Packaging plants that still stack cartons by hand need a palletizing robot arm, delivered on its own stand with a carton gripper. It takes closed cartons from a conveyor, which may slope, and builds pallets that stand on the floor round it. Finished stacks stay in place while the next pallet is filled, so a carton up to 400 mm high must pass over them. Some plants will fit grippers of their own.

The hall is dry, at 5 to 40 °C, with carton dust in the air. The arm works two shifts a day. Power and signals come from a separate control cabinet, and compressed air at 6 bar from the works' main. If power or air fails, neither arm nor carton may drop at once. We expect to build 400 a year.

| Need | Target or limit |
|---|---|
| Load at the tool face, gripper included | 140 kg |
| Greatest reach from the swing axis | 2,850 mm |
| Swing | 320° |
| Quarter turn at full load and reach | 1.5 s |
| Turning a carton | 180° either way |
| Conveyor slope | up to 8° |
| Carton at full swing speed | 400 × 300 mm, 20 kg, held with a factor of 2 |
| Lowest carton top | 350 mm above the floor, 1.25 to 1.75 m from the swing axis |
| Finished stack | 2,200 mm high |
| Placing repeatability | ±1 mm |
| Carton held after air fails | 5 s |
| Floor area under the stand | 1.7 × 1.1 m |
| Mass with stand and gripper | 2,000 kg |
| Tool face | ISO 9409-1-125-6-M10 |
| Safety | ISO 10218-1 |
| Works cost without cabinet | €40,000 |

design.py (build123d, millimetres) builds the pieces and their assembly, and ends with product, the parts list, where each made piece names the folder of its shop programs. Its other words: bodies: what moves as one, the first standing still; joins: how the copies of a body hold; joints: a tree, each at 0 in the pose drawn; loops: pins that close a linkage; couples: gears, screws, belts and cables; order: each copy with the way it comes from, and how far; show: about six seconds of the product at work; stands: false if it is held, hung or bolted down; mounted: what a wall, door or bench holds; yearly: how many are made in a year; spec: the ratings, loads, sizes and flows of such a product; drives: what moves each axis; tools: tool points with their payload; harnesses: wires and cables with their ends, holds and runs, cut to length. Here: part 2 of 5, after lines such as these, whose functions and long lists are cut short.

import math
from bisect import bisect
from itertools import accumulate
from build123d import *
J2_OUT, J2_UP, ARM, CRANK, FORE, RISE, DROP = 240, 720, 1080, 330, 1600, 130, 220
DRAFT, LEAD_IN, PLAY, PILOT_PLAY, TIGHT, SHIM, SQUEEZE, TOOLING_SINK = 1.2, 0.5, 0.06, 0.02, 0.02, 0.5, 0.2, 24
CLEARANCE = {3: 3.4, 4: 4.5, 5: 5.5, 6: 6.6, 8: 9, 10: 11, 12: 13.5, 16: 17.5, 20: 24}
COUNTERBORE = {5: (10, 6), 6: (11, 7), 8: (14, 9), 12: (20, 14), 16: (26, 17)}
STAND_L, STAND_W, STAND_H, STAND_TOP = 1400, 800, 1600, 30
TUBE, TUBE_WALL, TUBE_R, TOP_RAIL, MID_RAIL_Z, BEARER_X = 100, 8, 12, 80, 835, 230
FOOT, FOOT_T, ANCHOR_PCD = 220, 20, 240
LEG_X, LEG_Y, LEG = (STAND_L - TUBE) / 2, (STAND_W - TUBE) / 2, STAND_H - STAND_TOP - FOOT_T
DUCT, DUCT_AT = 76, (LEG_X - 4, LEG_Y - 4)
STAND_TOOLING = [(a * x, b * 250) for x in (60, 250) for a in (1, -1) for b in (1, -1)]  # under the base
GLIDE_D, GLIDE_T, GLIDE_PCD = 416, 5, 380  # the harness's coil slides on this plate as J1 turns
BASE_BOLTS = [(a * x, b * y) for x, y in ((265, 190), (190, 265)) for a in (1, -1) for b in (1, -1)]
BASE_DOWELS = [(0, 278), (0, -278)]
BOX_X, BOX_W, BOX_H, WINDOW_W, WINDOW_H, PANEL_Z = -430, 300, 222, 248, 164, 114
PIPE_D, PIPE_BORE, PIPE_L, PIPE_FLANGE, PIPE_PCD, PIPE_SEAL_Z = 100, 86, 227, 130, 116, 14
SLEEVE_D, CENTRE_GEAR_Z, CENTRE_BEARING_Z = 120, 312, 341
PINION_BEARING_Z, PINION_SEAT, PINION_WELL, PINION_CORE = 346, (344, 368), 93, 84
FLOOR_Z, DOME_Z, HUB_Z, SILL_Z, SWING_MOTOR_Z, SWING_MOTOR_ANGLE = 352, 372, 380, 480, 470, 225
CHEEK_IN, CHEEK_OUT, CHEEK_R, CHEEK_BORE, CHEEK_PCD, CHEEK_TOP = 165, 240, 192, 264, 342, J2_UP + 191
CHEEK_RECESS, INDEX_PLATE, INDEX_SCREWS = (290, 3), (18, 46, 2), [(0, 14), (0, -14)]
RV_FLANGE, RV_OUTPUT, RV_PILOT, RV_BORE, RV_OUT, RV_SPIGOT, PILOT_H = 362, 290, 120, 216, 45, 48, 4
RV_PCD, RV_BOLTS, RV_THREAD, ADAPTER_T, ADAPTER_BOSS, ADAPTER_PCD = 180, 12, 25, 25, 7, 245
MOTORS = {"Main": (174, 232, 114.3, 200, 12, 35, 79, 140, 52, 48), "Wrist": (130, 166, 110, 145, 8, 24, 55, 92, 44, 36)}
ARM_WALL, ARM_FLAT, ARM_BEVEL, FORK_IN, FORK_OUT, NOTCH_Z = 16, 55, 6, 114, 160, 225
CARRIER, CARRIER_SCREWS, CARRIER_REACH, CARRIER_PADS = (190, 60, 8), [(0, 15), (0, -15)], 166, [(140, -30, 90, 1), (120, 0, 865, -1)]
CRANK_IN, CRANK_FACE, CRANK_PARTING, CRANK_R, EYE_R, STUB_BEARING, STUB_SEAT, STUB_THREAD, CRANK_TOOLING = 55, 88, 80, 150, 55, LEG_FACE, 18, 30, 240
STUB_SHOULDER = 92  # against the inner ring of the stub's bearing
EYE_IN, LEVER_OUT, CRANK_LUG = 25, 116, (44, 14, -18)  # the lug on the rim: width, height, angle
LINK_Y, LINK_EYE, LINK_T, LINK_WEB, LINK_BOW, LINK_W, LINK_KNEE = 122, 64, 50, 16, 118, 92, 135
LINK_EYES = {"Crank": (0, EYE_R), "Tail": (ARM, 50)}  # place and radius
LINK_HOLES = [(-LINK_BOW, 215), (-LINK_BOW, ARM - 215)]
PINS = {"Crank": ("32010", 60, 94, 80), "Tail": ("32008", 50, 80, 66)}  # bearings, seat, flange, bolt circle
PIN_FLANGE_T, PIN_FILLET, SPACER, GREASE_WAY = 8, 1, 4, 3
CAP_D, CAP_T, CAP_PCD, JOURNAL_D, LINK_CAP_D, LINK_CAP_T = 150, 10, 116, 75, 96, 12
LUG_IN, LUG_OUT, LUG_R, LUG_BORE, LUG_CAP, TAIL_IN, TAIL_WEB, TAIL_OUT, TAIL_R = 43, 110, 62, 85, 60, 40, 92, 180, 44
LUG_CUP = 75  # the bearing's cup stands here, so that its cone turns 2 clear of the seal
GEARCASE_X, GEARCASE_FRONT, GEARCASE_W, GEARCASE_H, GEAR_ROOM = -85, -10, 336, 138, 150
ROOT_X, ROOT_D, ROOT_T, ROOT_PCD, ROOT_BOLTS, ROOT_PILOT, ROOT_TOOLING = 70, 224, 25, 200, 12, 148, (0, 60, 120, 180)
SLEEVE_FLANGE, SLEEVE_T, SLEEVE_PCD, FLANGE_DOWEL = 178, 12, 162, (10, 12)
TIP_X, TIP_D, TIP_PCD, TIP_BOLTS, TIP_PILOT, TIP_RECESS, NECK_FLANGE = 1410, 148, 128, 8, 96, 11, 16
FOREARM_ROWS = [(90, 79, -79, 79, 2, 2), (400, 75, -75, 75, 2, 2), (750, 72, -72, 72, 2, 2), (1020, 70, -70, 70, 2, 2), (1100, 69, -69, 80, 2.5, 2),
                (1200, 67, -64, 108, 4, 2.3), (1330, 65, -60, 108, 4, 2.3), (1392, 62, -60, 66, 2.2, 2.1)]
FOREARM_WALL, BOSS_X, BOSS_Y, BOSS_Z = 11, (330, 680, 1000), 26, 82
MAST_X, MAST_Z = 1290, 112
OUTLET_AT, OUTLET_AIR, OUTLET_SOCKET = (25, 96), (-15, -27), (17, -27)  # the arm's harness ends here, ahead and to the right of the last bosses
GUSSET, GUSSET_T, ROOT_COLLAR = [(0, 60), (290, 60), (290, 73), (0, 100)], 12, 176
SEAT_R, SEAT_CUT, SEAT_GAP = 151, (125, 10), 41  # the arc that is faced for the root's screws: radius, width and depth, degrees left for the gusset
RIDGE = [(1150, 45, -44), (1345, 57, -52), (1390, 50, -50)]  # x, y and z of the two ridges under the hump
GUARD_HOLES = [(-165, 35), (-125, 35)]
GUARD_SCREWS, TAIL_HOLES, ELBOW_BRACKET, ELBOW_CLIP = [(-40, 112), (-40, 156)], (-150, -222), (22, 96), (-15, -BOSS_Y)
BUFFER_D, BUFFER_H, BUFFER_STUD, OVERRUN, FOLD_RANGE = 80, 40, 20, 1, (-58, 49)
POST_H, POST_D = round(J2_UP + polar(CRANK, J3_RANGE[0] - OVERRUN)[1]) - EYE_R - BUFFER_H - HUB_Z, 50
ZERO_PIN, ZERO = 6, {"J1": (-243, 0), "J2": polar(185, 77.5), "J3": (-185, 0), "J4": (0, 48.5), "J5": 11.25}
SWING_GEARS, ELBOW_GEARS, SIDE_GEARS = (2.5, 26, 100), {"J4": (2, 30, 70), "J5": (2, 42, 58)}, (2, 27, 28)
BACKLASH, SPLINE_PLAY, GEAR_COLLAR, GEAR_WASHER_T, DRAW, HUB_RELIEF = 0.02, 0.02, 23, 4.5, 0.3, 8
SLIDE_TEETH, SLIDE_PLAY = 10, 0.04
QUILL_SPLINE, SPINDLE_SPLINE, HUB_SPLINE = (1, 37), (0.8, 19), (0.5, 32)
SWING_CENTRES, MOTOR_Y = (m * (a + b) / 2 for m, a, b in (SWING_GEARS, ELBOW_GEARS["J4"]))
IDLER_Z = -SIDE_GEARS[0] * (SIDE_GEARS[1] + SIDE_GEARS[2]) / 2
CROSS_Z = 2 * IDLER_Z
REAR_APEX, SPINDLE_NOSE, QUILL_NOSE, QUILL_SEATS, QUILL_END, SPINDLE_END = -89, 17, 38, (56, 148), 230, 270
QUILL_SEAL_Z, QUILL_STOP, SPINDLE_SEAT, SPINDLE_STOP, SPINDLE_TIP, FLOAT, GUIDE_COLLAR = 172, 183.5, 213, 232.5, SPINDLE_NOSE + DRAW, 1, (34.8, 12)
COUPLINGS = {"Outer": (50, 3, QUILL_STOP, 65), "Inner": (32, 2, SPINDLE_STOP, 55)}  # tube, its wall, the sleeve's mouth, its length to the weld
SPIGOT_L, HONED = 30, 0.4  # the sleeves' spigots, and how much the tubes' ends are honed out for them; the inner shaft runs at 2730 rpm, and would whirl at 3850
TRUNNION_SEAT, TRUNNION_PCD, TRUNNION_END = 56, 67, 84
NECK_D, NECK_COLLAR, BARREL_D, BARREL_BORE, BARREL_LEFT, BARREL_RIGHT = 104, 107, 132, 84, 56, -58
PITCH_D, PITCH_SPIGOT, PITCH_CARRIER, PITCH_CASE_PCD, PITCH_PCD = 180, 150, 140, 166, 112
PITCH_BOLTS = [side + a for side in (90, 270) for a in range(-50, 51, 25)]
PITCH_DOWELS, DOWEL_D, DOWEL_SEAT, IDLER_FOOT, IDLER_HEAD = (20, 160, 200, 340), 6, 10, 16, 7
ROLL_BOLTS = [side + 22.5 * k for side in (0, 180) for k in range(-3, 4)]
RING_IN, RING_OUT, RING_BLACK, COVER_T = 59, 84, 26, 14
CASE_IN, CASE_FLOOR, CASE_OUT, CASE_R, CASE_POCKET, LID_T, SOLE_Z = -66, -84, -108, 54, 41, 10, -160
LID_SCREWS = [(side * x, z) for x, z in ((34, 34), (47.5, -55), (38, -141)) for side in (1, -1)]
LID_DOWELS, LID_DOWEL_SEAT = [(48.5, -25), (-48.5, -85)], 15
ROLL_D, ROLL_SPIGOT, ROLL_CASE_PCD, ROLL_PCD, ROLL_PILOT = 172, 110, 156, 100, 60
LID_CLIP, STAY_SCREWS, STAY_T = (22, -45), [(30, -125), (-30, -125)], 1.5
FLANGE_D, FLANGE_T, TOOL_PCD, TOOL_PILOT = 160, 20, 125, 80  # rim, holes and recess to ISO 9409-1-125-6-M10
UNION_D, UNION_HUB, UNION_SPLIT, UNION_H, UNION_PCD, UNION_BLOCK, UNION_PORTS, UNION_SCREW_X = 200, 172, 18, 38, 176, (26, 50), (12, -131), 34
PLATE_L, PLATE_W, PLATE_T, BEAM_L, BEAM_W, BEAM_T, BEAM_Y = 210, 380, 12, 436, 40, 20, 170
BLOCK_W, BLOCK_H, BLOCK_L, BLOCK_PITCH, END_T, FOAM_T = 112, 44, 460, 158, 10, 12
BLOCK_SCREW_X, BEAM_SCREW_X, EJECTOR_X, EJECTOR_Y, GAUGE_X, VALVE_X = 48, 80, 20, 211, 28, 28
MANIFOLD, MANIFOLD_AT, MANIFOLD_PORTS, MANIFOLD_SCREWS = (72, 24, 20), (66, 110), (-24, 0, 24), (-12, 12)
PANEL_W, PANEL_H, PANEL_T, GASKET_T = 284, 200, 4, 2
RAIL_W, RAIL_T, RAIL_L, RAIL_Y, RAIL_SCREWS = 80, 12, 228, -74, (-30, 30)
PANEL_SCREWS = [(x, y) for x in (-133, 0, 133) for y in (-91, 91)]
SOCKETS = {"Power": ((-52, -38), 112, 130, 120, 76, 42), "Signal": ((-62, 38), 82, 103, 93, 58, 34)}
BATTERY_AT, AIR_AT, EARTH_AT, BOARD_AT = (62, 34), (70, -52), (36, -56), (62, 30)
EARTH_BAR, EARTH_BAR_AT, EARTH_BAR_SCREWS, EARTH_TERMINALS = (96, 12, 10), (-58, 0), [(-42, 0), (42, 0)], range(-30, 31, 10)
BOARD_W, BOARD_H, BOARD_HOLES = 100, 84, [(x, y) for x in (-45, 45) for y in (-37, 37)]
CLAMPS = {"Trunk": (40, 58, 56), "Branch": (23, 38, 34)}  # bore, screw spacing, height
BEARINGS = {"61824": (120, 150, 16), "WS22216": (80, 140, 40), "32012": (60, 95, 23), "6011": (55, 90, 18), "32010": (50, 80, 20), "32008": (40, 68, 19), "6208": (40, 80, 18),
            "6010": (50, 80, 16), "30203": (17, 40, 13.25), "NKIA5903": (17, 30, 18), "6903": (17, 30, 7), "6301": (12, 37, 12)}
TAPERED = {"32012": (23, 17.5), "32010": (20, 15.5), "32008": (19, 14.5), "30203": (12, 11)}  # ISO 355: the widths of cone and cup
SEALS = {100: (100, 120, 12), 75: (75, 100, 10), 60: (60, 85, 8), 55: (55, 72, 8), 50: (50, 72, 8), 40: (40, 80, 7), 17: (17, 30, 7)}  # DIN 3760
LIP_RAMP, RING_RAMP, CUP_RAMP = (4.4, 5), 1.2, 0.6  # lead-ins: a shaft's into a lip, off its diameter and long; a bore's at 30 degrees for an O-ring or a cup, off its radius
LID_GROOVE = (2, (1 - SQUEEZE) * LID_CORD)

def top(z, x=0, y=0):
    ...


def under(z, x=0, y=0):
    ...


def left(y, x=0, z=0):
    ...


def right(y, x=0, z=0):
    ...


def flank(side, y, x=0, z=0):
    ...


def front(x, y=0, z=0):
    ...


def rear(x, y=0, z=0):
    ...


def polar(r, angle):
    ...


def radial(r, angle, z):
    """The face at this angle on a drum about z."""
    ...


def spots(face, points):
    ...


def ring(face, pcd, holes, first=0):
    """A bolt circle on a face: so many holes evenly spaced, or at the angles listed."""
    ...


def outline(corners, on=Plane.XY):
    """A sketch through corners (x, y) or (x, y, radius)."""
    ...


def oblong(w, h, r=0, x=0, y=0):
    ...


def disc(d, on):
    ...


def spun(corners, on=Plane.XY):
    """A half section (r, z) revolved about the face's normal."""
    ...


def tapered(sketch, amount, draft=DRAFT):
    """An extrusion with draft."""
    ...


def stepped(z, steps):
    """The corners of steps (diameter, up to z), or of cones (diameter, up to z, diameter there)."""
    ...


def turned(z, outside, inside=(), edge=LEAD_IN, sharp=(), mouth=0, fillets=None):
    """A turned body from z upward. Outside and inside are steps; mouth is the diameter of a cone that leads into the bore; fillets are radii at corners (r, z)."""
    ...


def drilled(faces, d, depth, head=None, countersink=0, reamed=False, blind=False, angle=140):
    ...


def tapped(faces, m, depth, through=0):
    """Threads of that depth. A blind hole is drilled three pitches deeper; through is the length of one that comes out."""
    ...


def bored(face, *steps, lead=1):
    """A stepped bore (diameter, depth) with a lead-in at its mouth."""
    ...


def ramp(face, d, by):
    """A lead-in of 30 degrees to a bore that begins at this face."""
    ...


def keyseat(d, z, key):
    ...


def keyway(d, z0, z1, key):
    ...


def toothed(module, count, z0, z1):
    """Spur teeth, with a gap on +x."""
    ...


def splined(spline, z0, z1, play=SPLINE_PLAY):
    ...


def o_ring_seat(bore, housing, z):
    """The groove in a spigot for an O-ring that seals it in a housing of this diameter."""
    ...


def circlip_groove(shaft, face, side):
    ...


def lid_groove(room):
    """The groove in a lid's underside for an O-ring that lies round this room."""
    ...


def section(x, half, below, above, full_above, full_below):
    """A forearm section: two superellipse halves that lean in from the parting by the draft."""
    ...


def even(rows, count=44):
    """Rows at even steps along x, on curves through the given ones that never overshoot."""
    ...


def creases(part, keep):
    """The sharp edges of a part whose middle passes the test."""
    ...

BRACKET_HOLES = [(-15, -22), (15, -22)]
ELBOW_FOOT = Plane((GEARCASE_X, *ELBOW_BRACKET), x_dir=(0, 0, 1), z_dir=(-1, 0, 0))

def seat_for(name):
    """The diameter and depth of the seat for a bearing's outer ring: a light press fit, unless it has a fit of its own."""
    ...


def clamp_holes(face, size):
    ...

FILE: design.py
def rear_link_outside(stock=0):
    back, belly = -LINK_BOW - LINK_W / 2, -LINK_BOW + LINK_W / 2
    end = [(belly, LINK_KNEE + 10, 130), (30, 26), (-30, -30), (back, LINK_KNEE - 25, 220)]
    with BuildPart() as link:
        for side in (1, -1):
            half = tapered(outline(end + [(x, ARM - z, *r) for x, z, *r in end[::-1]], right(0)), side * LINK_T / 2, 3)
            add(half.fillet(7, half.faces().sort_by(Axis.Y)[0 if side > 0 else -1].edges()))
        for side in (1, -1):
            pocket = tapered(outline(oblong(LINK_W - 34, ARM - 2 * LINK_KNEE - 90, 26), flank(side, LINK_T / 2 + 1, -LINK_BOW, ARM / 2)), (LINK_WEB - LINK_T) / 2 - 1, 12)
            add(pocket.fillet(5, pocket.faces().sort_by(Axis.Y)[0 if side > 0 else -1].edges()), mode=Mode.SUBTRACT)
        for z, r in LINK_EYES.values():
            add(spun([(0, -LINK_EYE / 2 - stock), (r - 0.8, -LINK_EYE / 2 - stock), (r, 0), (r - 0.8, LINK_EYE / 2 + stock), (0, LINK_EYE / 2 + stock)], left(0, 0, z)))
    return link.part


LINK_GREASE = [under(-EYE_R), top(sum(LINK_EYES["Tail"]))]  # between the cups; spent grease leaves under the seals' lips


def make_rear_link():
    with BuildPart() as link:
        add(rear_link_outside())
        for eye, (z, _) in LINK_EYES.items():
            cup, (_, seal, depth) = seat_for(PINS[eye][0])[0], SEALS[PINS[eye][1]]
            for side in (1, -1):  # each seal stops on a shoulder of its own, 2 or 3 short of the cone
                bored(flank(side, LINK_EYE / 2, 0, z), (seal, depth), (cup, (LINK_EYE - SPACER) / 2), (round(cup) - 6, LINK_EYE / 2 + 1))
                ramp(flank(side, LINK_EYE / 2 - depth, 0, z), cup, CUP_RAMP)
        drilled([left(LINK_WEB / 2, *hole) for hole in LINK_HOLES], 8, LINK_WEB)  # tooling holes
        tapped(LINK_GREASE, 8, 8)
        drilled(LINK_GREASE, GREASE_WAY, 20)
    return link.part


def elbow_outside(stock=0):
    gap, tip = LINK_EYE / 2 + 2, -CRANK - TAIL_R
    with BuildPart() as tail:
        extrude(outline([(-20, 72), (-110, 53, 100), (tip, TAIL_R, TAIL_R), (tip, -TAIL_R, TAIL_R), (-85, -41, 100), (-20, -57)], right(TAIL_OUT)), TAIL_OUT - TAIL_IN - 3)
        extrude(outline([(0, LUG_OUT - 6), (-205, LUG_OUT - 6, 20), (-238, TAIL_OUT + 1), (0, TAIL_OUT + 1)], top(-80)), 160, mode=Mode.SUBTRACT)
        fillet(creases(tail.part, lambda p: p.X < -40 and (abs(p.Z) > 20 or p.X < -CRANK)), 6)
        extrude(outline(oblong(200, 2 * gap + 6, 8, -CRANK - 36, LINK_Y), top(-80)), 160, mode=Mode.SUBTRACT)
        extrude(outline(oblong(116, 46, 22), left(TAIL_WEB, -186, 2)), 100, mode=Mode.SUBTRACT)
        extrude(disc(PINS["Tail"][2] + 2, left(TAIL_IN - stock, -CRANK)), 12 + stock)
        for side in (1, -1):
            extrude(disc(60, left(LINK_Y + side * (gap - stock), -CRANK)), side * (6 + stock))
    with BuildPart() as housing:
        extrude(outline(oblong(GEARCASE_W, GEARCASE_H, 22), front(GEARCASE_X - stock, 0, RISE)), GEARCASE_FRONT - GEARCASE_X + stock)
        fillet(housing.edges().group_by(Axis.X)[-1], 8)
        for side in (1, -1):
            extrude(disc(178, flank(side, LUG_OUT - 3)), 80, mode=Mode.SUBTRACT)
        drum = [(0, GEARCASE_X + 4), (92, GEARCASE_X + 4, 10), (94, ROOT_X - 32, 8), (ROOT_D / 2, ROOT_X - 30, 5), (ROOT_D / 2, ROOT_X + stock), (0, ROOT_X + stock)]
        add(spun(drum, front(0, 0, RISE)))
        extrude(outline(oblong(116, 70, 12, -14), top(RISE + 70)), 32)
        for side in (1, -1):
            lug = [(-LUG_R, -LUG_R, LUG_R), (LUG_R, -LUG_R, LUG_R), (LUG_R, 40), (36, RISE + 44, 20), (-LUG_R, RISE + 44)]
            extrude(outline(lug, right(side * LUG_IN)), -side * (LUG_OUT - 3 - LUG_IN))
            extrude(disc(2 * LUG_R - 8, flank(side, LUG_OUT + stock)), -8 - stock)
        add(tail.part)
    return housing.part


def elbow_room():
    neck = [(GEAR_ROOM / 2 + 2, ROOT_X - 29), (GEAR_ROOM / 2 - 3, ROOT_X - 24), (GEAR_ROOM / 2 - 3, ROOT_X + 20)]
    with BuildPart() as room:
        add(spun([(0, GEARCASE_X + 8), (13, GEARCASE_X + 8), (15, GEARCASE_X + 11), (GEAR_ROOM / 2 + 2, GEARCASE_X + 11, 3), *neck, (0, ROOT_X + 20)], front(0, 0, RISE)))
        for side in (1, -1):
            add(spun([(0, GEARCASE_X - 20), (38, GEARCASE_X - 20), (38, GEARCASE_FRONT - 10, 4), (0, GEARCASE_FRONT - 10)], front(0, side * MOTOR_Y, RISE)))
        add(spun([(0, GEARCASE_X - 20), (48, GEARCASE_X - 20), (48, GEARCASE_X + 36, 3), (0, GEARCASE_X + 36)], front(0, -MOTOR_Y, RISE)))
    return room.part


ELBOW_PLUG = right(3 - LUG_OUT, 14, RISE + 18)


def make_elbow_housing():
    with BuildPart() as housing:
        add(elbow_outside())
        add(elbow_room(), mode=Mode.SUBTRACT)
        bored(front(ROOT_X, 0, RISE), (SLEEVE_FLANGE, SLEEVE_T), (GEAR_ROOM, 28))
        ramp(front(ROOT_X - SLEEVE_T, 0, RISE), GEAR_ROOM, RING_RAMP)
        tapped(ring(front(ROOT_X - SLEEVE_T, 0, RISE), SLEEVE_PCD, 8, 22.5), 5, 13)
        drilled([front(ROOT_X, 0, RISE - ROOT_PCD / 2)], *FLANGE_DOWEL, reamed=True, blind=True)
        tapped(ring(front(ROOT_X, 0, RISE), ROOT_PCD, ROOT_BOLTS, 15), 10, 21)
        for side in (1, -1):
            seat = rear(GEARCASE_X, side * MOTOR_Y, RISE)
            bored(seat, (MOTORS["Wrist"][2], 6))
            bolts = ring(seat, MOTORS["Wrist"][3], 4, 45)
            tapped([f for f in bolts if abs(f.origin.Y) > MOTOR_Y], 8, 16, through=GEARCASE_FRONT - GEARCASE_X)
            tapped([f for f in bolts if abs(f.origin.Y) < MOTOR_Y], 8, 14, through=14)  # into the gear room, so their screws take thread sealant
            cup, (_, seal, depth) = seat_for("32012")[0], SEALS[JOURNAL_D]
            bored(flank(side, LUG_OUT), (seal, depth), (cup, LUG_OUT - LUG_CUP), (LUG_BORE, LUG_OUT - LUG_CAP), (LUG_BORE - 5, LUG_OUT - LUG_IN + 1))
            ramp(flank(side, LUG_OUT - depth), cup, CUP_RAMP)
        bored(left(TAIL_OUT, -CRANK), (PINS["Tail"][1], TAIL_OUT - LINK_OUT - 1))
        bored(right(TAIL_IN, -CRANK), (PINS["Tail"][1], CRANK_FACE - TAIL_IN + 1))
        tapped(ring(right(TAIL_IN, -CRANK), PINS["Tail"][3], 4, 45), 6, 14)
        drilled([left(TAIL_WEB, x) for x in TAIL_HOLES], 8, TAIL_WEB - TAIL_IN - 3)
        tapped(spots(right(-GEARCASE_W / 2), GUARD_SCREWS), 6, 12)
        tapped(spots(ELBOW_FOOT, BRACKET_HOLES), 6, 11, through=11)
        tapped([top(RISE + 102, x) for x in (-50, 20)], 8, 12, through=28)
        tapped([top(RISE + 102, *ELBOW_CLIP)], 6, 11)
        tapped([ELBOW_PLUG], 16, 20, through=38)
    return housing.part


def forearm_outside(stock=0):
    with BuildPart() as forearm:
        add(Solid.make_loft([section(*row) for row in even(FOREARM_ROWS)]))
        back = ROOT_X + ROOT_T
        root = [(0, ROOT_X - stock), (ROOT_D / 2, ROOT_X - stock), (ROOT_D / 2, back + 3), (ROOT_COLLAR / 2, back + 5), (ROOT_COLLAR / 2, back + 14, 4), (82, back + 34, 60), (72, back + 130), (0, back + 130)]
        tip = [(0, TIP_X - 56), (52, TIP_X - 56), (TIP_D / 2, TIP_X - 28, 8), (TIP_D / 2, TIP_X + stock), (0, TIP_X + stock)]
        add([spun(root, front(0)), spun(tip, front(0))], clean=False)
        blade = tapered(outline(oblong(400, GUSSET_T + 3, 0, back + 180), top(GUSSET[0][1])), 50, 2)
        add(blade & Solid.extrude(outline(GUSSET, right(20, back)), (0, -40, 0)), clean=False)
        ridge = lambda side, x, y, z: Wire.make_polygon([(x, side * y, z), (x, side * (y + 2), -10), (x, side * 10, z - 2)])
        add([Solid.make_loft([ridge(side, *row) for row in RIDGE], ruled=True) for side in (1, -1)], clean=False)
        add([tapered(disc(30, top(BOSS_Z - 30, x, side * BOSS_Y)), 30, 8) for x in BOSS_X for side in (1, -1)], clean=False)
        add(tapered(outline(oblong(70, 56, 12), top(MAST_Z - 12, MAST_X)), 12 + stock, 12), clean=False)
    return forearm.part


def forearm_room():
    rows = [(x, half - FOREARM_WALL, below + FOREARM_WALL, above - FOREARM_WALL, *full) for x, half, below, above, *full in FOREARM_ROWS[1:-2]]
    rows = [(ROOT_X - 30, 68, -68, 68, 2, 2), *rows, (1315, 54, -49, 96, 4, 2.3), (1382, 43, -43, 44, 2, 2), (TIP_X + 30, 43, -43, 44, 2, 2)]
    return Solid.make_loft([section(*row) for row in even(rows)])


def make_forearm():
    with BuildPart() as forearm:
        add(forearm_outside(), clean=False)
        add(forearm_room(), mode=Mode.SUBTRACT, clean=False)
        bored(rear(ROOT_X), (ROOT_PILOT, 8))
        with BuildSketch(front(ROOT_X + ROOT_T), mode=Mode.PRIVATE) as seat:  # for the screws' heads, on both sides of the gusset
            with BuildLine(mode=Mode.PRIVATE):
                path = CenterArc((0, 0), SEAT_R, 90 + SEAT_GAP / 2, 360 - SEAT_GAP)
            trace(path, SEAT_CUT[0])
            with Locations(path @ 0, path @ 1):
                Circle(SEAT_CUT[0] / 2)
        extrude(seat.sketch, SEAT_CUT[1], dir=(1, 0, 0), mode=Mode.SUBTRACT, clean=False)
        drilled(ring(rear(ROOT_X), ROOT_PCD, ROOT_BOLTS, 15), CLEARANCE[10], ROOT_T)
        drilled(ring(rear(ROOT_X), ROOT_PCD, ROOT_TOOLING), 8, ROOT_T)  # tooling holes
        drilled([rear(ROOT_X, 0, -ROOT_PCD / 2)], FLANGE_DOWEL[0], ROOT_T, reamed=True)
        bored(front(TIP_X), (TIP_PILOT, TIP_RECESS))
        drilled([front(TIP_X, 0, TIP_PCD / 2)], *FLANGE_DOWEL, reamed=True, blind=True)
        tapped(ring(front(TIP_X), TIP_PCD, TIP_BOLTS, 22.5), 10, 25)
        tapped([top(BOSS_Z, x, side * BOSS_Y) for x in BOSS_X for side in (1, -1)], 6, 12)
        tapped([top(MAST_Z, MAST_X + x) for x, _ in BRACKET_HOLES], 6, 12, through=17)
    return forearm.part


def wrist_housing_outside(stock=0):
    joint = TIP_X - FORE
    with BuildPart() as housing:
        barrel = [(0, BARREL_RIGHT - stock), (55, BARREL_RIGHT - stock), (56, -46), (BARREL_D / 2, -42, 6), (BARREL_D / 2, 34), (PITCH_CARRIER / 2, 42), (PITCH_CARRIER / 2, BARREL_LEFT + stock), (0, BARREL_LEFT + stock)]
        add(spun(barrel, left(0).rotated((0, 90, 0))))
        neck = [(0, joint - 5 - stock), (TIP_PILOT / 2 - PLAY / 2 + stock, joint - 5 - stock), (TIP_PILOT / 2 - PLAY / 2 + stock, joint - stock), (TIP_D / 2 + stock, joint - stock),
                (TIP_D / 2 + stock, joint + NECK_FLANGE + stock), (NECK_COLLAR / 2, joint + NECK_FLANGE + stock), (NECK_COLLAR / 2, joint + NECK_FLANGE + 8), (NECK_D / 2 - 2, -110, 200), (NECK_D / 2 - 1, -20), (0, -20)]
        add(spun(neck, front(0)))
    return housing.part


WRIST_OUTLET = top(BARREL_D / 2)
BEVEL_PORTS = [front(37, -25, CROSS_Z), rear(-37, -25, CROSS_Z)]  # grease in and out


def make_wrist_housing():
    joint = TIP_X - FORE
    seat, width = seat_for("6208")
    with BuildPart() as housing:
        add(wrist_housing_outside())
        bored(rear(joint - 5), (seat, 5 - joint - QUILL_SEATS[1]))
        relief = [(seat / 2 + 0.5, 7 - QUILL_SEATS[0]), (seat / 2 + 0.5, BARREL_BORE / 2 - 4), (seat / 2, BARREL_BORE / 2 - 4), (seat / 2, BARREL_BORE / 2 + 9), (seat / 2 + 0.5, BARREL_BORE / 2 + 16)]
        add(spun([(0, joint), *stepped(joint, [(72, -QUILL_SEATS[0] - width), (seat, -QUILL_SEATS[0])]), *relief, (seat / 2 + 0.5, BARREL_D), (0, BARREL_D)], front(0)), mode=Mode.SUBTRACT)
        drilled([rear(joint, 0, TIP_PCD / 2)], FLANGE_DOWEL[0], NECK_FLANGE, reamed=True)
        drilled([right(BARREL_RIGHT, *ZERO["J4"])], ZERO_PIN, 6, reamed=True, blind=True)
        bored(left(BARREL_LEFT), (BARREL_BORE, BARREL_LEFT + 42))
        bored(right(BARREL_RIGHT), (TRUNNION_SEAT, 17), lead=0)
        ramp(right(BARREL_RIGHT), TRUNNION_SEAT, RING_RAMP)
        tapped(ring(left(BARREL_LEFT), PITCH_PCD, PITCH_BOLTS), 8, 18)
        drilled(ring(left(BARREL_LEFT), PITCH_PCD, PITCH_DOWELS), DOWEL_D, DOWEL_SEAT, reamed=True, blind=True)
        tapped([WRIST_OUTLET], 8, 12, through=26)
        tapped(ring(right(BARREL_RIGHT), TRUNNION_PCD, 4, 45), 4, 8)
        drilled(ring(rear(joint), TIP_PCD, TIP_BOLTS, 22.5), CLEARANCE[10], NECK_FLANGE)
    return housing.part


CASE_OUTLINE = [(-CASE_R, SOLE_Z + 2, 26), (CASE_R, SOLE_Z + 2, 26), (CASE_R, CASE_R, 46), (-CASE_R, CASE_R, 46)]
CASE_ROOM = oblong(2 * CASE_POCKET, 2 * CASE_POCKET - CROSS_Z, CASE_POCKET, 0, CROSS_Z / 2)


def pitch_body_outside(stock=0):
    with BuildPart() as body:
        add(spun([(0, -stock), (ROLL_D / 2 + 2, -stock), (ROLL_D / 2 + 2, 26, 8), (50, 44), (0, 44)], top(SOLE_Z)))
        extrude(disc(PITCH_D + 2, left(RING_IN)), RING_OUT - RING_IN + stock)
        extrude(outline([(-46, SOLE_Z + 4), (46, SOLE_Z + 4), (52, -100, 80), (76, -40), (-76, -40), (-52, -100, 80)], right(RING_OUT - 3)), RING_OUT - RING_IN - 4)
        extrude(outline(CASE_OUTLINE, right(CASE_IN)), CASE_IN - CASE_OUT + stock)
        add(spun([(0, CASE_IN - 2), (46, CASE_IN - 2), (46, -49, 3), (37, -47), (37, RING_IN + 4), (0, RING_IN + 4)], left(0, 0, CROSS_Z)))
        extrude(disc(22, left(CASE_IN, 0, IDLER_Z)), 5)
    return body.part


def make_pitch_body():
    with BuildPart() as body:
        add(pitch_body_outside())
        extrude(outline(CASE_ROOM, right(CASE_FLOOR)), 30, mode=Mode.SUBTRACT)
        extrude(disc(70, left(RING_OUT, 0, SOLE_Z + 12)), 10, mode=Mode.SUBTRACT)
        bored(left(RING_OUT), (PITCH_SPIGOT, RING_OUT - RING_IN + 1))
        bolts = ring(left(RING_OUT), PITCH_CASE_PCD, 12, 15)
        tapped([f for f in bolts if abs(f.origin.X) < 70], 6, 15)
        tapped([f for f in bolts if abs(f.origin.X) > 70], 6, 15, through=RING_OUT - RING_IN)
        bored(right(CASE_FLOOR), (seat_for("6010")[0], CASE_IN - CASE_FLOOR + 1), lead=LEAD_IN)
        bored(right(CASE_FLOOR, 0, CROSS_Z), (80, BARREL_RIGHT - CASE_FLOOR), (TRUNNION_SEAT, 72), lead=LEAD_IN)
        ramp(right(BARREL_RIGHT, 0, CROSS_Z), TRUNNION_SEAT, RING_RAMP)
        tapped(ring(right(BARREL_RIGHT, 0, CROSS_Z), TRUNNION_PCD, 4, 45), 4, 8)
        drilled(ring(left(RING_OUT), PITCH_CASE_PCD, 4), DOWEL_D, DOWEL_SEAT, reamed=True, blind=True)
        drilled([right(CASE_FLOOR, 0, IDLER_Z)], BEARINGS["6301"][0], IDLER_FOOT, reamed=True, blind=True)
        drilled(spots(right(CASE_OUT), LID_DOWELS), DOWEL_D, LID_DOWEL_SEAT, reamed=True, blind=True)
        drilled([right(CASE_OUT, *ZERO["J4"])], ZERO_PIN, CASE_IN - CASE_OUT, reamed=True)
        drilled([radial(ROLL_D / 2 + 2, ZERO["J5"], SOLE_Z + 19)], ZERO_PIN, 4, reamed=True, blind=True, angle=118)
        tapped(BEVEL_PORTS, 8, 10, through=10)
        tapped(spots(right(CASE_OUT), LID_SCREWS), 5, 14)
        bored(under(SOLE_Z), (ROLL_SPIGOT, 13), (TRUNNION_SEAT + 2, 50))
        tapped(ring(under(SOLE_Z), ROLL_CASE_PCD, ROLL_BOLTS), 6, 14)
    return body.part


# ======== Pedestal ========
TUBES = {"Leg": (TUBE, LEG), "Top rail": (TOP_RAIL, STAND_L - 2 * TUBE), "Top bearer": (TOP_RAIL, STAND_W - 2 * TUBE), "Long brace": (TUBE, STAND_L - 2 * TUBE), "Short brace": (TUBE, STAND_W - 2 * TUBE)}


def box_tube(name):
    height, length = TUBES[name]
    with BuildPart() as tube:
        with BuildSketch():
            RectangleRounded(TUBE, height, TUBE_R)
            RectangleRounded(TUBE - 2 * TUBE_WALL, height - 2 * TUBE_WALL, TUBE_R - TUBE_WALL, mode=Mode.SUBTRACT)
        extrude(amount=length)
    return tube.part


def make_leg():
    return box_tube("Leg")


def make_top_rail():
    return box_tube("Top rail")


def make_top_bearer():
    return box_tube("Top bearer")


def make_long_brace():
    return box_tube("Long brace")


def make_short_brace():
    return box_tube("Short brace")


def make_foot_plate():
    with BuildPart() as plate:
        extrude(outline(oblong(FOOT, FOOT, 20)), FOOT_T)
        drilled(ring(top(FOOT_T), ANCHOR_PCD, 4, 45), CLEARANCE[20], FOOT_T)
        Hole(DUCT / 2)
    return plate.part


def make_top_plate():
    with BuildPart() as plate:
        extrude(outline(oblong(STAND_L, STAND_W, TUBE_R)), STAND_TOP)
        with Locations(DUCT_AT):
            Hole(DUCT / 2)
        tapped(spots(top(STAND_TOP), BASE_BOLTS), 20, STAND_TOP, through=STAND_TOP)
        drilled(spots(top(STAND_TOP), BASE_DOWELS), 12, 18, reamed=True, blind=True)
        drilled(spots(top(STAND_TOP), STAND_TOOLING), 8, STAND_TOP)
        tapped(ring(top(STAND_TOP), GLIDE_PCD, 4, 45), 5, 14)
    return plate.part


def make_glide_plate():
    with BuildPart() as plate:
        extrude(disc(GLIDE_D, top(0)), GLIDE_T)
        drilled(ring(top(GLIDE_T), GLIDE_PCD, 4, 45), CLEARANCE[5], GLIDE_T, countersink=11.2)
    return plate.part


# ======== J1 drive ========
def make_cable_pipe():
    with BuildPart() as pipe:
        turned(-10, [(PIPE_FLANGE, 0), (PIPE_D - PLAY, PIPE_L)], [(PIPE_BORE, PIPE_L)], edge=2)
        o_ring_seat(95, PIPE_D, PIPE_SEAL_Z)
        drilled(ring(under(-10), PIPE_PCD, 4, 45), CLEARANCE[6], 10)
    return pipe.part


def make_centre_gear():
    module, _, count = SWING_GEARS
    height = CENTRE_BEARING_Z - CENTRE_GEAR_Z
    with BuildPart() as gear:
        turned(0, [(module * (count + 2), height - 4)], [(SLEEVE_D, height - 4)])
        toothed(module, count, 0, height - 4)
        keyway(SLEEVE_D, 0, height - 4, "Centre")
    return gear.part


SWING_PINION_TIP, SWING_PINION_SEAT = CENTRE_GEAR_Z - 1 - SWING_MOTOR_Z, PINION_BEARING_Z - SWING_MOTOR_Z


def make_swing_pinion():
    module, count, _ = SWING_GEARS
    shaft = MOTORS["Main"][5]
    tip, (bore, _, width) = SWING_PINION_TIP, BEARINGS["6011"]
    with BuildPart() as pinion:
        turned(tip, [(module * (count + 2), SWING_PINION_SEAT), (bore + TIGHT, SWING_PINION_SEAT + width + 7), (bore - 3, -8)], [(shaft, -8)])
        circlip_groove(bore, SWING_PINION_SEAT + width, 1)
        toothed(module, count, tip, SWING_PINION_SEAT)
        keyway(shaft, tip, -8, "Main")
    return pinion.part


def make_pinion_washer():
    with BuildPart() as washer:
        turned(-5, [(46, 0), (MOTORS["Main"][5] - PLAY, 14)], [(15, 6), (CLEARANCE[8], 14)])
    return washer.part

# ======== Shoulder ========
ADAPTER_GREASE = [(0, 99), (0, -99)]  # inlet, and a vent for the first filling


def make_motor_adapter():
    """Piloted in the reducer's own bore, so that the pinion stands within 0.03 of its axis."""
    seal = SEALS[55]
    with BuildPart() as adapter:
        turned(-ADAPTER_BOSS, [(RV_BORE - PILOT_PLAY, 0), (CHEEK_BORE - 1, ADAPTER_T)], [(seal[0] + 7, 5), (seal[1], ADAPTER_T - 7), (MOTORS["Main"][2], ADAPTER_T)])
        tapped(ring(top(ADAPTER_T), MOTORS["Main"][3], 4, 45), 12, 21)
        drilled(ring(top(ADAPTER_T), ADAPTER_PCD, 6), CLEARANCE[6], ADAPTER_T, head=COUNTERBORE[6])
        tapped(spots(top(ADAPTER_T), ADAPTER_GREASE), 8, 12, through=ADAPTER_T + ADAPTER_BOSS)
    return adapter.part


STUB_END = CRANK_IN + STUB_SEAT - 0.5


def make_crank_stub():
    """It passes the link's pull from crank to lower arm, on spherical rollers that let the two tilt. A screw through the J3 reducer's centre clamps bearing and spacer against the crank, and a longer one drives it out."""
    bore, _, width = BEARINGS["WS22216"]
    shoulder = STUB_BEARING - width
    with BuildPart() as stub:
        turned(shoulder - 8, [(STUB_SHOULDER, shoulder), (bore + TIGHT, STUB_BEARING), (bore - TIGHT / 2, STUB_END)], edge=1)
        tapped([top(STUB_END)], 16, STUB_THREAD)
    return stub.part


def spacer(bearing, outside, length):
    with BuildPart() as collar:
        turned(0, [(outside, length)], [(BEARINGS[bearing][0] + 0.2, length)])
    return collar.part


def make_stub_spacer():
    return spacer("WS22216", STUB_SHOULDER, CRANK_IN - STUB_BEARING)


def make_stop_post():
    with BuildPart() as post:
        turned(-BUFFER_STUD, [(16, -4), (13, 0), (POST_D, POST_H - 15), (BUFFER_D - 2, POST_H)], edge=1, sharp=(-4,))
        tapped([top(POST_H)], 12, BUFFER_STUD + 3)
        drilled([front(POST_D / 2, 0, POST_H - 50)], 12, POST_D)  # for a tommy bar
    return post.part


# ======== Pivots ========
LINK_OUT = LINK_Y + LINK_EYE / 2
CONES = {eye: [LINK_Y + side * (SPACER / 2 + BEARINGS[pin[0]][2]) for side in (-1, 1)] for eye, pin in PINS.items()}  # the backs of each pair of cones
NUT_THREAD, NUT_H, TAIL_PIN_END, LUG_CONE = (45, 1.5), 10, TAIL_OUT - 13, LUG_CUP + BEARINGS["32012"][2]


def link_pin(eye, face, tight, journal_end, *beyond):
    """A flange, a seat that is pressed in and on which the seal runs, a ramp for the seal's lip, and the cones' journal with a ground fillet."""
    (name, seat, flange, pcd), (shoulder, outer) = PINS[eye], CONES[eye]
    journal = BEARINGS[name][0] - TIGHT / 2
    steps = [(flange, face), (seat + tight, shoulder - LIP_RAMP[1]), (seat + tight, shoulder, seat - LIP_RAMP[0]), (journal, journal_end), *beyond]
    turned(face - PIN_FLANGE_T, steps, sharp=(outer,), fillets={(journal / 2, shoulder): PIN_FILLET})
    drilled(ring(under(face - PIN_FLANGE_T), pcd, 4, 45), CLEARANCE[6], PIN_FLANGE_T)


def make_crank_pin():
    """Pressed into the crank. The nut clamps both cones and their spacer against its shoulder."""
    outer = CONES["Crank"][1]
    with BuildPart() as pin:
        link_pin("Crank", EYE_IN, 2 * TIGHT, outer - 3, (NUT_THREAD[0] - 3, outer), (NUT_THREAD[0], outer + NUT_H + 2))
    return pin.part


def make_tail_pin():
    with BuildPart() as pin:
        link_pin("Tail", TAIL_IN, TIGHT, TAIL_PIN_END)
        tapped([top(TAIL_PIN_END)], 12, 22)
    return pin.part


def make_tail_sleeve():
    """It slides in the fork's outer cheek, and its screw clamps both cones and their spacer against the pin's shoulder."""
    (name, seat, *_), outer = PINS["Tail"], CONES["Tail"][1]
    with BuildPart() as sleeve:
        outside = [(seat - LIP_RAMP[0], outer + LIP_RAMP[1], seat - TIGHT / 2), (seat - TIGHT / 2, TAIL_OUT)]
        turned(outer, outside, [(BEARINGS[name][0], TAIL_PIN_END + 2), (CLEARANCE[12], TAIL_OUT)])
        drilled([top(TAIL_OUT)], CLEARANCE[12], TAIL_OUT - TAIL_PIN_END - 2, countersink=27)
    return sleeve.part


def make_cone_spacer():
    """Its length is ground to give the tail's pair of bearings their preload."""
    return spacer("32008", 48, SPACER)


def make_crank_spacer():
    """The same for the crank pin's pair."""
    return spacer("32010", 58, SPACER)


def make_link_cap():
    with BuildPart() as cap:
        turned(-6, [(SEALS[PINS["Crank"][1]][1] + 4 * TIGHT, 0), (LINK_CAP_D, LINK_CAP_T)], [(72, LINK_CAP_T - 8), (0, LINK_CAP_T)], edge=1)
        tapped([top(LINK_CAP_T)], 8, 8, through=8)  # grease outlet
    return cap.part


def make_elbow_journal():
    bore, _, width = BEARINGS["32012"]
    shoulder, land = LUG_CONE + SHIM - FORK_OUT, JOURNAL_D - PLAY / 2
    with BuildPart() as journal:
        turned(shoulder - width - 2, [(bore - PLAY / 2, shoulder), (JOURNAL_D - LIP_RAMP[0], shoulder + LIP_RAMP[1], land), (land, 0), (CAP_D, CAP_T)], edge=1)
        drilled(ring(top(CAP_T), CAP_PCD, 6), CLEARANCE[8], CAP_T, countersink=18)
        tapped([top(CAP_T)], 8, 12, through=24)  # grease way to the bearing
        drilled([under(shoulder - width - 2)], 10, width - 10 - shoulder, blind=True)
    return journal.part


def make_journal_shim():
    """Its thickness is picked to preload the elbow's bearings. It is smaller than the journal's ramp, and passes the seal's lip untouched."""
    with BuildPart() as shim:
        extrude(disc(JOURNAL_D - 6, top(0)) - disc(BEARINGS["32012"][0] + 0.2, top(0)), SHIM)
    return shim.part


# ======== Wrist drive ========
MOTOR_KEY_Z, MOTOR_SHOULDER, PINION_HALF, END_WASHER_T = {"Main": -46, "Wrist": -33}, {"Main": -8, "Wrist": -11}, 22.5, 6
HUB_D, HUB_BORE, HUB_NECK = (HUB_SPLINE[0] * (HUB_SPLINE[1] + k) for k in (2, -2, -3))


def motor_pinion(axis):
    module, count, _ = ELBOW_GEARS[axis]
    shaft = MOTORS["Wrist"][5]
    with BuildPart() as pinion:
        turned(-PINION_HALF, [(40, 2), (module * (count + 2), PINION_HALF)], [(shaft, PINION_HALF)])
        toothed(module, count, 2, PINION_HALF)
        keyway(shaft, -PINION_HALF, PINION_HALF, "Wrist")
    return pinion.part


def make_motor_pinion():
    return motor_pinion("J4")


def make_flange_pinion():
    return motor_pinion("J5")


def make_end_washer():
    with BuildPart() as washer:
        turned(0, [(34, END_WASHER_T)], [(CLEARANCE[8], END_WASHER_T)])
        drilled([top(END_WASHER_T)], CLEARANCE[8], END_WASHER_T, countersink=18)
    return washer.part


def hub_gear(module, count, z0, z1, hub, hub_end, keyed=0):
    """A spur gear with its hub to one side, splined, or with a keyed bore of that diameter."""
    with BuildPart() as gear:
        steps = [(module * (count + 2), z1), (hub, hub_end)] if hub_end > z1 else [(hub, z0), (module * (count + 2), z1)]
        start, end = min(z0, hub_end), max(z1, hub_end)
        turned(start, steps, [(HUB_BORE, end - 1.5), (HUB_D + 0.5, end)] if hub_end > z1 and not keyed else [(keyed or HUB_BORE, end)])
        toothed(module, count, z0, z1)
        if keyed:
            keyway(keyed, start, end, "Bevel")
        else:
            splined(HUB_SPLINE, start, end)
    return gear.part


def make_gear_washer():
    with BuildPart() as washer:
        turned(0, [(22, GEAR_WASHER_T)], [(CLEARANCE[6], GEAR_WASHER_T)], edge=0.3)
        drilled([top(GEAR_WASHER_T)], CLEARANCE[6], GEAR_WASHER_T, countersink=13.5)
    return washer.part


def make_pitch_wheel():
    return hub_gear(*ELBOW_GEARS["J4"][::2], QUILL_NOSE, QUILL_SEATS[0] - 2, 50, QUILL_SEATS[0], keyed=BEARINGS["6208"][0])


def make_flange_wheel():
    return hub_gear(*ELBOW_GEARS["J5"][::2], SPINDLE_NOSE, QUILL_NOSE - 3, GEAR_COLLAR, QUILL_NOSE)


SIDE_GEAR_SPAN = (TRUNNION_END + 3, TRUNNION_END + 18)


def make_side_gear():
    return hub_gear(*SIDE_GEARS[:2], *SIDE_GEAR_SPAN, GEAR_COLLAR, TRUNNION_END)


IDLER_SEAT = SIDE_GEAR_SPAN[0] + 1


def make_idler_gear():
    module, _, count = SIDE_GEARS
    (z0, z1), (seat, width) = SIDE_GEAR_SPAN, seat_for("6301")
    with BuildPart() as gear:
        turned(z0, [(module * (count + 2), z1)], [(seat, IDLER_SEAT + width), (seat - 4, z1)])
        toothed(module, count, z0, z1)
    return gear.part


def make_idler_pin():
    """Pressed into the pitch body; the side cover carries its other end."""
    bore, _, width = BEARINGS["6301"]
    with BuildPart() as pin:
        turned(0.5 - CASE_FLOOR - IDLER_FOOT, [(bore + 1.5 * TIGHT, -CASE_FLOOR), (17, IDLER_SEAT), (bore - TIGHT / 2, IDLER_HEAD - CASE_OUT - 0.5)])
        circlip_groove(bore, IDLER_SEAT + width, 1)
    return pin.part


QUILL_KEY_Z, NOSE_SEAT, SIDE_SEAT = QUILL_NOSE + 9, QUILL_NOSE - DRAW, TRUNNION_END - DRAW
QUILL_TEETH, SPINDLE_TEETH = ((end - SLIDE_TEETH, end) for end in (QUILL_END - 20, SPINDLE_END))
NOSE_TEETH, SIDE_TEETH = (SPINDLE_TIP, NOSE_SEAT - HUB_RELIEF), (SIDE_SEAT + HUB_RELIEF, SIDE_GEAR_SPAN[1] - DRAW)
NOSE, NOSE_EDGES = [(HUB_D, NOSE_TEETH[1]), (HUB_NECK, NOSE_SEAT)], (NOSE_TEETH[1], NOSE_SEAT)


def make_quill():
    (bore, _, width), (seat, depth) = BEARINGS["6208"], seat_for("NKIA5903")
    module, count = QUILL_SPLINE
    with BuildPart() as quill:
        outside = [(bore + TIGHT, QUILL_SEATS[0] + width), (48, QUILL_SEATS[1]), (bore + TIGHT, QUILL_STOP), (34, QUILL_TEETH[0]), (module * (count + 2), QUILL_TEETH[1]), (34, QUILL_END)]
        turned(QUILL_NOSE, outside, [(seat, QUILL_NOSE + depth), (26, SPINDLE_SEAT), (seat_for("6903")[0], QUILL_END)], sharp=(QUILL_STOP, QUILL_TEETH[0]))
        circlip_groove(bore, QUILL_SEATS[1] + width, 1)
        toothed(module, count, *QUILL_TEETH)
        keyseat(bore, QUILL_KEY_Z, "Bevel")
    return quill.part


def make_spindle():
    bore, _, width = BEARINGS["NKIA5903"]
    module, count = SPINDLE_SPLINE
    with BuildPart() as spindle:
        outside = [(bore + TIGHT / 2, QUILL_NOSE + width), (20, SPINDLE_SEAT), (bore + TIGHT / 2, SPINDLE_STOP), (13, SPINDLE_TEETH[0]), (module * (count + 2), SPINDLE_END)]
        turned(SPINDLE_TIP, NOSE + outside, sharp=(*NOSE_EDGES, SPINDLE_STOP, SPINDLE_TEETH[0]))
        circlip_groove(bore, SPINDLE_SEAT + BEARINGS["6903"][2], 1)
        tapped([under(SPINDLE_TIP)], 6, 13)
        toothed(*HUB_SPLINE, *NOSE_TEETH)
        toothed(module, count, *SPINDLE_TEETH)
    return spindle.part


def make_cross_shaft():
    """Its collar and a shim fill the 22 between the cones, so that the gears' screws clamp the cones and not the rollers."""
    bore, cone = BEARINGS["30203"][0], TAPERED["30203"][0]
    with BuildPart() as shaft:
        outside = [(bore + TIGHT / 2, QUILL_NOSE + cone), (GEAR_COLLAR, TRUNNION_END - cone - SHIM), (bore + TIGHT / 2, SIDE_SEAT), (HUB_NECK, SIDE_TEETH[0]), (HUB_D, SIDE_TEETH[1])]
        turned(SPINDLE_TIP, NOSE + outside, sharp=(*NOSE_EDGES, SIDE_SEAT, SIDE_TEETH[0]))
        tapped([under(SPINDLE_TIP), top(SIDE_TEETH[1])], 6, 13)
        for span in (NOSE_TEETH, SIDE_TEETH):
            toothed(*HUB_SPLINE, *span)
    return shaft.part


TRUNNION_SEAL_Z, SLEEVE_SEAL_Z = -BARREL_RIGHT - 7, ROOT_X - REAR_APEX - SLEEVE_T - 6


def make_trunnion():
    (seat, width), face = seat_for("30203"), -BARREL_RIGHT
    with BuildPart() as trunnion:
        outside = [(52, QUILL_NOSE + 4), (TRUNNION_SEAT - PLAY / 2, face), (78, face + 6), (56.5, -CASE_IN), (BEARINGS["6010"][0] + TIGHT, TRUNNION_END)]
        turned(QUILL_NOSE, outside, [(seat, QUILL_NOSE + width), (34, TRUNNION_END - width), (seat, TRUNNION_END)])
        o_ring_seat(52, TRUNNION_SEAT, TRUNNION_SEAL_Z)
        drilled(ring(top(face + 6), TRUNNION_PCD, 4, 45), CLEARANCE[4], 6, countersink=9)
    return trunnion.part


SLEEVE_SCREWS = ring(top(ROOT_X - REAR_APEX - 0.5), SLEEVE_PCD, 8, 22.5)


def make_bearing_sleeve():
    (seat, width), joint = seat_for("6208"), ROOT_X - REAR_APEX
    end = QUILL_SEAL_Z + SEALS[40][2] + 1
    with BuildPart() as sleeve:
        outside = [(98, joint - 2 * SLEEVE_T), (GEAR_ROOM - PLAY, joint - SLEEVE_T), (SLEEVE_FLANGE - 1, joint - 0.5), (ROOT_PILOT - PLAY, joint + 7.5), (98, end)]
        turned(QUILL_SEATS[0], outside, [(seat, QUILL_SEATS[0] + width), (72, QUILL_SEATS[1]), (seat, end)], edge=1)
        o_ring_seat(145, GEAR_ROOM, SLEEVE_SEAL_Z)
        drilled(SLEEVE_SCREWS, CLEARANCE[5], SLEEVE_T - 0.5, head=COUNTERBORE[5])
    return sleeve.part


def spigot(kind):
    tube, wall = COUPLINGS[kind][:2]
    return tube - 2 * wall + HONED


def spline_sleeve(kind, spline, shoulder, collar=()):
    """Case-hardened in the spline, and packed with molybdenum paste. Its cone leads the shaft in, and meets the shaft's shoulder at the end of the float.

    Its spigot is ground true to the spline and pressed into the tube, so that the weld only has to carry the torque.
    """
    tube, _, _, length = COUPLINGS[kind]
    bore, end = math.floor(spline[0] * (spline[1] - 2)), length + SPIGOT_L
    with BuildPart() as sleeve:
        turned(0, [*collar, (tube, length), (spigot(kind) + TIGHT, end)], [(bore, length), (bore, end, bore + 6)], edge=0.3, mouth=shoulder + 2 * FLOAT)
        splined(spline, 0, end, SLIDE_PLAY)
    return sleeve.part


def make_outer_coupling():
    return spline_sleeve("Outer", QUILL_SPLINE, BEARINGS["6208"][0])


def make_inner_coupling():
    """Its collar runs 0.3 clear in the outer coupling, which so holds it on the axis while the wrist is pushed on."""
    return spline_sleeve("Inner", SPINDLE_SPLINE, BEARINGS["6903"][0], [GUIDE_COLLAR])


def drive_tube_length(kind):
    return FORE - REAR_APEX - 2 * sum(COUPLINGS[kind][2:])


def drive_tube(kind):
    """Once welded, the shaft is straightened on its splines to 0.15 of run-out, and balanced."""
    (tube, wall, *_), length, seat = COUPLINGS[kind], drive_tube_length(kind), SPIGOT_L + 2
    with BuildPart() as shaft:
        turned(0, [(tube, length)], [(spigot(kind), seat), (tube - 2 * wall, length - seat), (spigot(kind), length)], edge=0)
    return shaft.part


def make_outer_drive_tube():
    return drive_tube("Outer")


def make_inner_drive_tube():
    return drive_tube("Inner")


def make_guide_ring():
    """It runs 1 clear of the outer coupling, and holds it near the axis until the wrist is pushed on."""
    with BuildPart() as guide:
        turned(0, [(TIP_PILOT + 4 * TIGHT, 5)], [(COUPLINGS["Outer"][0] + 2, 5)])
    return guide.part


# ======== Wrist covers and flange ========
def make_wrist_cover():
    with BuildPart() as cover:
        turned(0, [(PITCH_D, COVER_T)], [(PITCH_CARRIER + 4, 4), (0, COVER_T)])
        drilled(ring(top(COVER_T), PITCH_CASE_PCD, 12, 15), CLEARANCE[6], COVER_T, head=COUNTERBORE[6])
        tapped([top(COVER_T)], 8, COVER_T - 4, through=COVER_T - 4)
    return cover.part


def make_side_cover():
    with BuildPart() as cover:
        extrude(outline(CASE_OUTLINE), LID_T)
        chamfer(cover.edges().group_by(Axis.Z)[-1], 1)
        drilled(spots(top(LID_T), LID_SCREWS), CLEARANCE[5], LID_T, head=COUNTERBORE[5])
        tapped([top(LID_T)], 8, LID_T, through=LID_T)
        tapped(spots(top(LID_T), [LID_CLIP, *STAY_SCREWS]), 6, LID_T, through=LID_T)
        bored(under(0, 0, IDLER_Z), (BEARINGS["6301"][0], IDLER_HEAD), lead=LEAD_IN)
        drilled([under(0, *place) for place in LID_DOWELS], DOWEL_D, 5.5, reamed=True, blind=True)
        drilled([top(LID_T, *ZERO["J4"])], ZERO_PIN, LID_T, reamed=True)
        lid_groove(CASE_ROOM)
        extrude(outline(oblong(2 * LID_SCREWS[2][0], LID_GROOVE[0], 0, 0, LID_SCREWS[2][1]), top(LID_T)), -LID_GROOVE[1], mode=Mode.SUBTRACT)
    return cover.part


def make_tool_flange():
    with BuildPart() as flange:
        turned(0, [(FLANGE_D, FLANGE_T)], [(TOOL_PILOT, 6), (40, FLANGE_T - PILOT_H - 1), (ROLL_PILOT, FLANGE_T)])
        tapped(ring(under(0), TOOL_PCD, 6, 30), 10, FLANGE_T, through=FLANGE_T)
        drilled(ring(under(0), TOOL_PCD, 1), 10, FLANGE_T, reamed=True)
        drilled([radial(FLANGE_D / 2, ZERO["J5"] + 180, FLANGE_T / 2)], ZERO_PIN, 8, reamed=True, blind=True, angle=118)
        drilled(ring(under(0), ROLL_PCD, 12, 15), CLEARANCE[8], FLANGE_T, head=COUNTERBORE[8])
    return flange.part


# ======== Sheet metal ========
BRACKET_T = 4
GUARD = [(-24, 172, 10), (-80, 172, 10), (-80, 60, 10), (-205, 56, 14), (-188, -56, 14), (-62, 72, 60), (-24, 96, 10)]
# Bent brackets: a foot toward -y, and an upright leg with this outline (x, z) that carries a clamp at (x, z, angle of the cable from +x).
BRACKETS = {"Turret": ([(28, 40), (22, 122, 10), (-58, 145, 10), (-68, 108, 10), (-28, 50)], (-22, 118, 74), "Trunk"),
            "Elbow": ([(28, 20, 10), (-62, 84, 8), (-86, 62, 8), (-60, 14, 6), (-28, 14)], (-52, 46, 40), "Branch"),
            "Mast": ([(28, 20), (24, 104, 8), (-6, 112, 8), (-28, 20)], None, None),
            "Outlet": ([(33, 38, 8), (-134, 38, 8), (-134, 14, 6), (-33, 14)], None, None)}
MAST_EYE, OUTLET_SCREWS = (9, 92), [(side * BOSS_Y - OUTLET_AT[1], OUTLET_AT[0]) for side in (1, -1)]


def bracket_foot(name):
    """Half width and length."""
    return (33, 46) if name == "Outlet" else (28, 36)


def bracket_holes(name):
    _, clamp, size = BRACKETS[name]
    return [tuple(Vector(*clamp[:2]) + Vector(*polar(CLAMPS[size][1] / 2, clamp[2] + a)))[:2] for a in (90, -90)] if clamp else [MAST_EYE]


def bent(name):
    t, (half, length) = BRACKET_T, bracket_foot(name)
    extrude(outline([(-half, -t * 2), (-half, -length, 6), (half, -length, 6), (half, -t * 2)]), t)
    extrude(outline([(-2 * t, 0), (0, 0, 2 * t), (0, 2 * t), (-t, 2 * t), (-t, t, t), (-2 * t, t)], front(-half)), 2 * half)
    extrude(outline([(-half, 2 * t), (half, 2 * t), *BRACKETS[name][0]], right(0)), t)


def bracket(name):
    with BuildPart() as part:
        bent(name)
        drilled(spots(top(BRACKET_T), BRACKET_HOLES), CLEARANCE[6], BRACKET_T)
        drilled(spots(right(-BRACKET_T), bracket_holes(name)), CLEARANCE[6], BRACKET_T)
    return part.part


def make_outlet_bracket():
    """Its leg lies across the forearm's bosses; its foot hangs at the side, with the tool's air port and socket."""
    with BuildPart() as part:
        bent("Outlet")
        drilled([top(BRACKET_T, *OUTLET_AIR)], 20.5, BRACKET_T)
        drilled([top(BRACKET_T, *OUTLET_SOCKET)], 16.5, BRACKET_T)
        drilled(spots(right(-BRACKET_T), OUTLET_SCREWS), CLEARANCE[6], BRACKET_T)
    return part.part


def make_turret_bracket():
    return bracket("Turret")


def make_elbow_bracket():
    return bracket("Elbow")


def make_hose_mast():
    return bracket("Mast")


def make_motor_guard():
    with BuildPart() as guard:
        extrude(outline(GUARD), BRACKET_T)
        drilled(spots(top(BRACKET_T), GUARD_SCREWS), CLEARANCE[6], BRACKET_T)
        drilled(spots(top(BRACKET_T), GUARD_HOLES), CLEARANCE[8], BRACKET_T)
    return guard.part


def make_index_plate():
    width, length, thickness = INDEX_PLATE
    with BuildPart() as plate:
        extrude(outline(oblong(width, length, 3)), thickness)
        drilled(spots(top(thickness), INDEX_SCREWS), CLEARANCE[4], thickness)
    return plate.part


UNION_SCREWS = [(side * UNION_SCREW_X, sum(UNION_BLOCK) / 2) for side in (1, -1)]
STAY_HOLES = STAY_SCREWS + [(x, z - DROP) for x, z in UNION_SCREWS]


def make_torque_stay():
    """It keeps the union's stator from turning, and yields to its run-out."""
    half = [(26, -166, 3), (26, -190, 2), (42, -190, 4), (42, -117, 8)]
    with BuildPart() as stay:
        extrude(outline(half + [(-x, z, r) for x, z, r in half[::-1]]), STAY_T)
        drilled(spots(top(STAY_T), STAY_HOLES), CLEARANCE[6], STAY_T)
    return stay.part


BATTERY_SCREWS = [(-35, 0), (35, 0)]


def socket_screws(kind):
    return [corner[:2] for corner in oblong(SOCKETS[kind][2], 32)]


def shifted(points, by):
    return [(x + by[0], y + by[1]) for x, y in points]


def make_connector_plate():
    face = top(PANEL_T)
    with BuildPart() as plate:
        extrude(outline(oblong(PANEL_W, PANEL_H, 10)), PANEL_T)
        for kind, (place, cut, *_) in SOCKETS.items():
            extrude(outline(oblong(cut, 35, 3, *place)), PANEL_T, mode=Mode.SUBTRACT)
            tapped(spots(face, shifted(socket_screws(kind), place)), 4, PANEL_T, through=PANEL_T)
        tapped(spots(face, shifted(EARTH_BAR_SCREWS, EARTH_BAR_AT)), 4, PANEL_T, through=PANEL_T)
        drilled(spots(face, PANEL_SCREWS + [(x, RAIL_Y) for x in RAIL_SCREWS]), CLEARANCE[6], PANEL_T)
        drilled(spots(face, [AIR_AT]), 20.5, PANEL_T)
        drilled(spots(face, shifted([(0, -56)], BATTERY_AT)), 14, PANEL_T)
        tapped(spots(face, shifted(BATTERY_SCREWS, BATTERY_AT)), 4, PANEL_T, through=PANEL_T)
        tapped(spots(face, shifted(BOARD_HOLES, BOARD_AT)), 3, PANEL_T, through=PANEL_T)
        tapped(spots(face, [EARTH_AT]), 6, PANEL_T, through=PANEL_T)
    return plate.part


def make_panel_gasket():
    with BuildPart() as gasket:
        extrude(outline(oblong(PANEL_W, PANEL_H, 10)) - outline(oblong(WINDOW_W, WINDOW_H, 16)), GASKET_T)
        drilled(spots(top(GASKET_T), PANEL_SCREWS), CLEARANCE[6], GASKET_T)
    return gasket.part


RAIL_SEAT = top(RAIL_T / 2, RAIL_L - 12)


def make_clamp_rail():
    """It carries the harness's clamp on the connector plate: they are wired together on the bench, and come out of the base as one."""
    with BuildPart() as rail:
        extrude(outline(oblong(RAIL_W, RAIL_T), front(0)), RAIL_L)
        tapped([rear(0, y) for y in RAIL_SCREWS], 6, 18)
        tapped(clamp_holes(RAIL_SEAT, "Trunk"), 6, RAIL_T, through=RAIL_T)
    return rail.part


CARRIER_SEAT = top(CARRIER[2], CARRIER_REACH)


def make_clamp_carrier():
    length, width, thickness = CARRIER
    with BuildPart() as carrier:
        extrude(outline(oblong(length, width, 0, CARRIER_REACH / 2)), thickness)
        drilled(spots(top(thickness), CARRIER_SCREWS), CLEARANCE[6], thickness)
        tapped(clamp_holes(CARRIER_SEAT, "Branch"), 6, thickness, through=thickness)
    return carrier.part


def make_encoder_board():
    with BuildPart() as board:
        extrude(outline(oblong(BOARD_W, BOARD_H)), 1.6)
        with Locations(*BOARD_HOLES):
            Hole(1.6)
    return board.part


# ======== Gripper ========
BEAM_SCREWS = [(a * BEAM_SCREW_X, b * BEAM_Y) for a in (1, -1) for b in (1, -1)]
BLOCK_XS = (BLOCK_PITCH, 0, -BLOCK_PITCH)
BLOCK_ROOM = oblong(82, BLOCK_H - 14, 6, 0, -3)


def make_gripper_plate():
    with BuildPart() as plate:
        extrude(outline(oblong(PLATE_L, PLATE_W, 16)), -PLATE_T)
        extrude(disc(TOOL_PILOT - PLAY, top(0)), 4)
        chamfer(plate.edges().sort_by(Axis.Z)[-1], 1)
        drilled(ring(top(0), TOOL_PCD, 6, 30), CLEARANCE[10], PLATE_T)
        drilled(ring(top(0), TOOL_PCD, 1), 10, PLATE_T, reamed=True)
        tapped([top(0, side * MANIFOLD_AT[0] + x, MANIFOLD_AT[1]) for side in (1, -1) for x in MANIFOLD_SCREWS], 5, PLATE_T, through=PLATE_T)
        drilled(ring(top(0), UNION_PCD, 4, 45), CLEARANCE[6], PLATE_T)
        drilled(spots(top(0), BEAM_SCREWS), CLEARANCE[10], PLATE_T)
    return plate.part
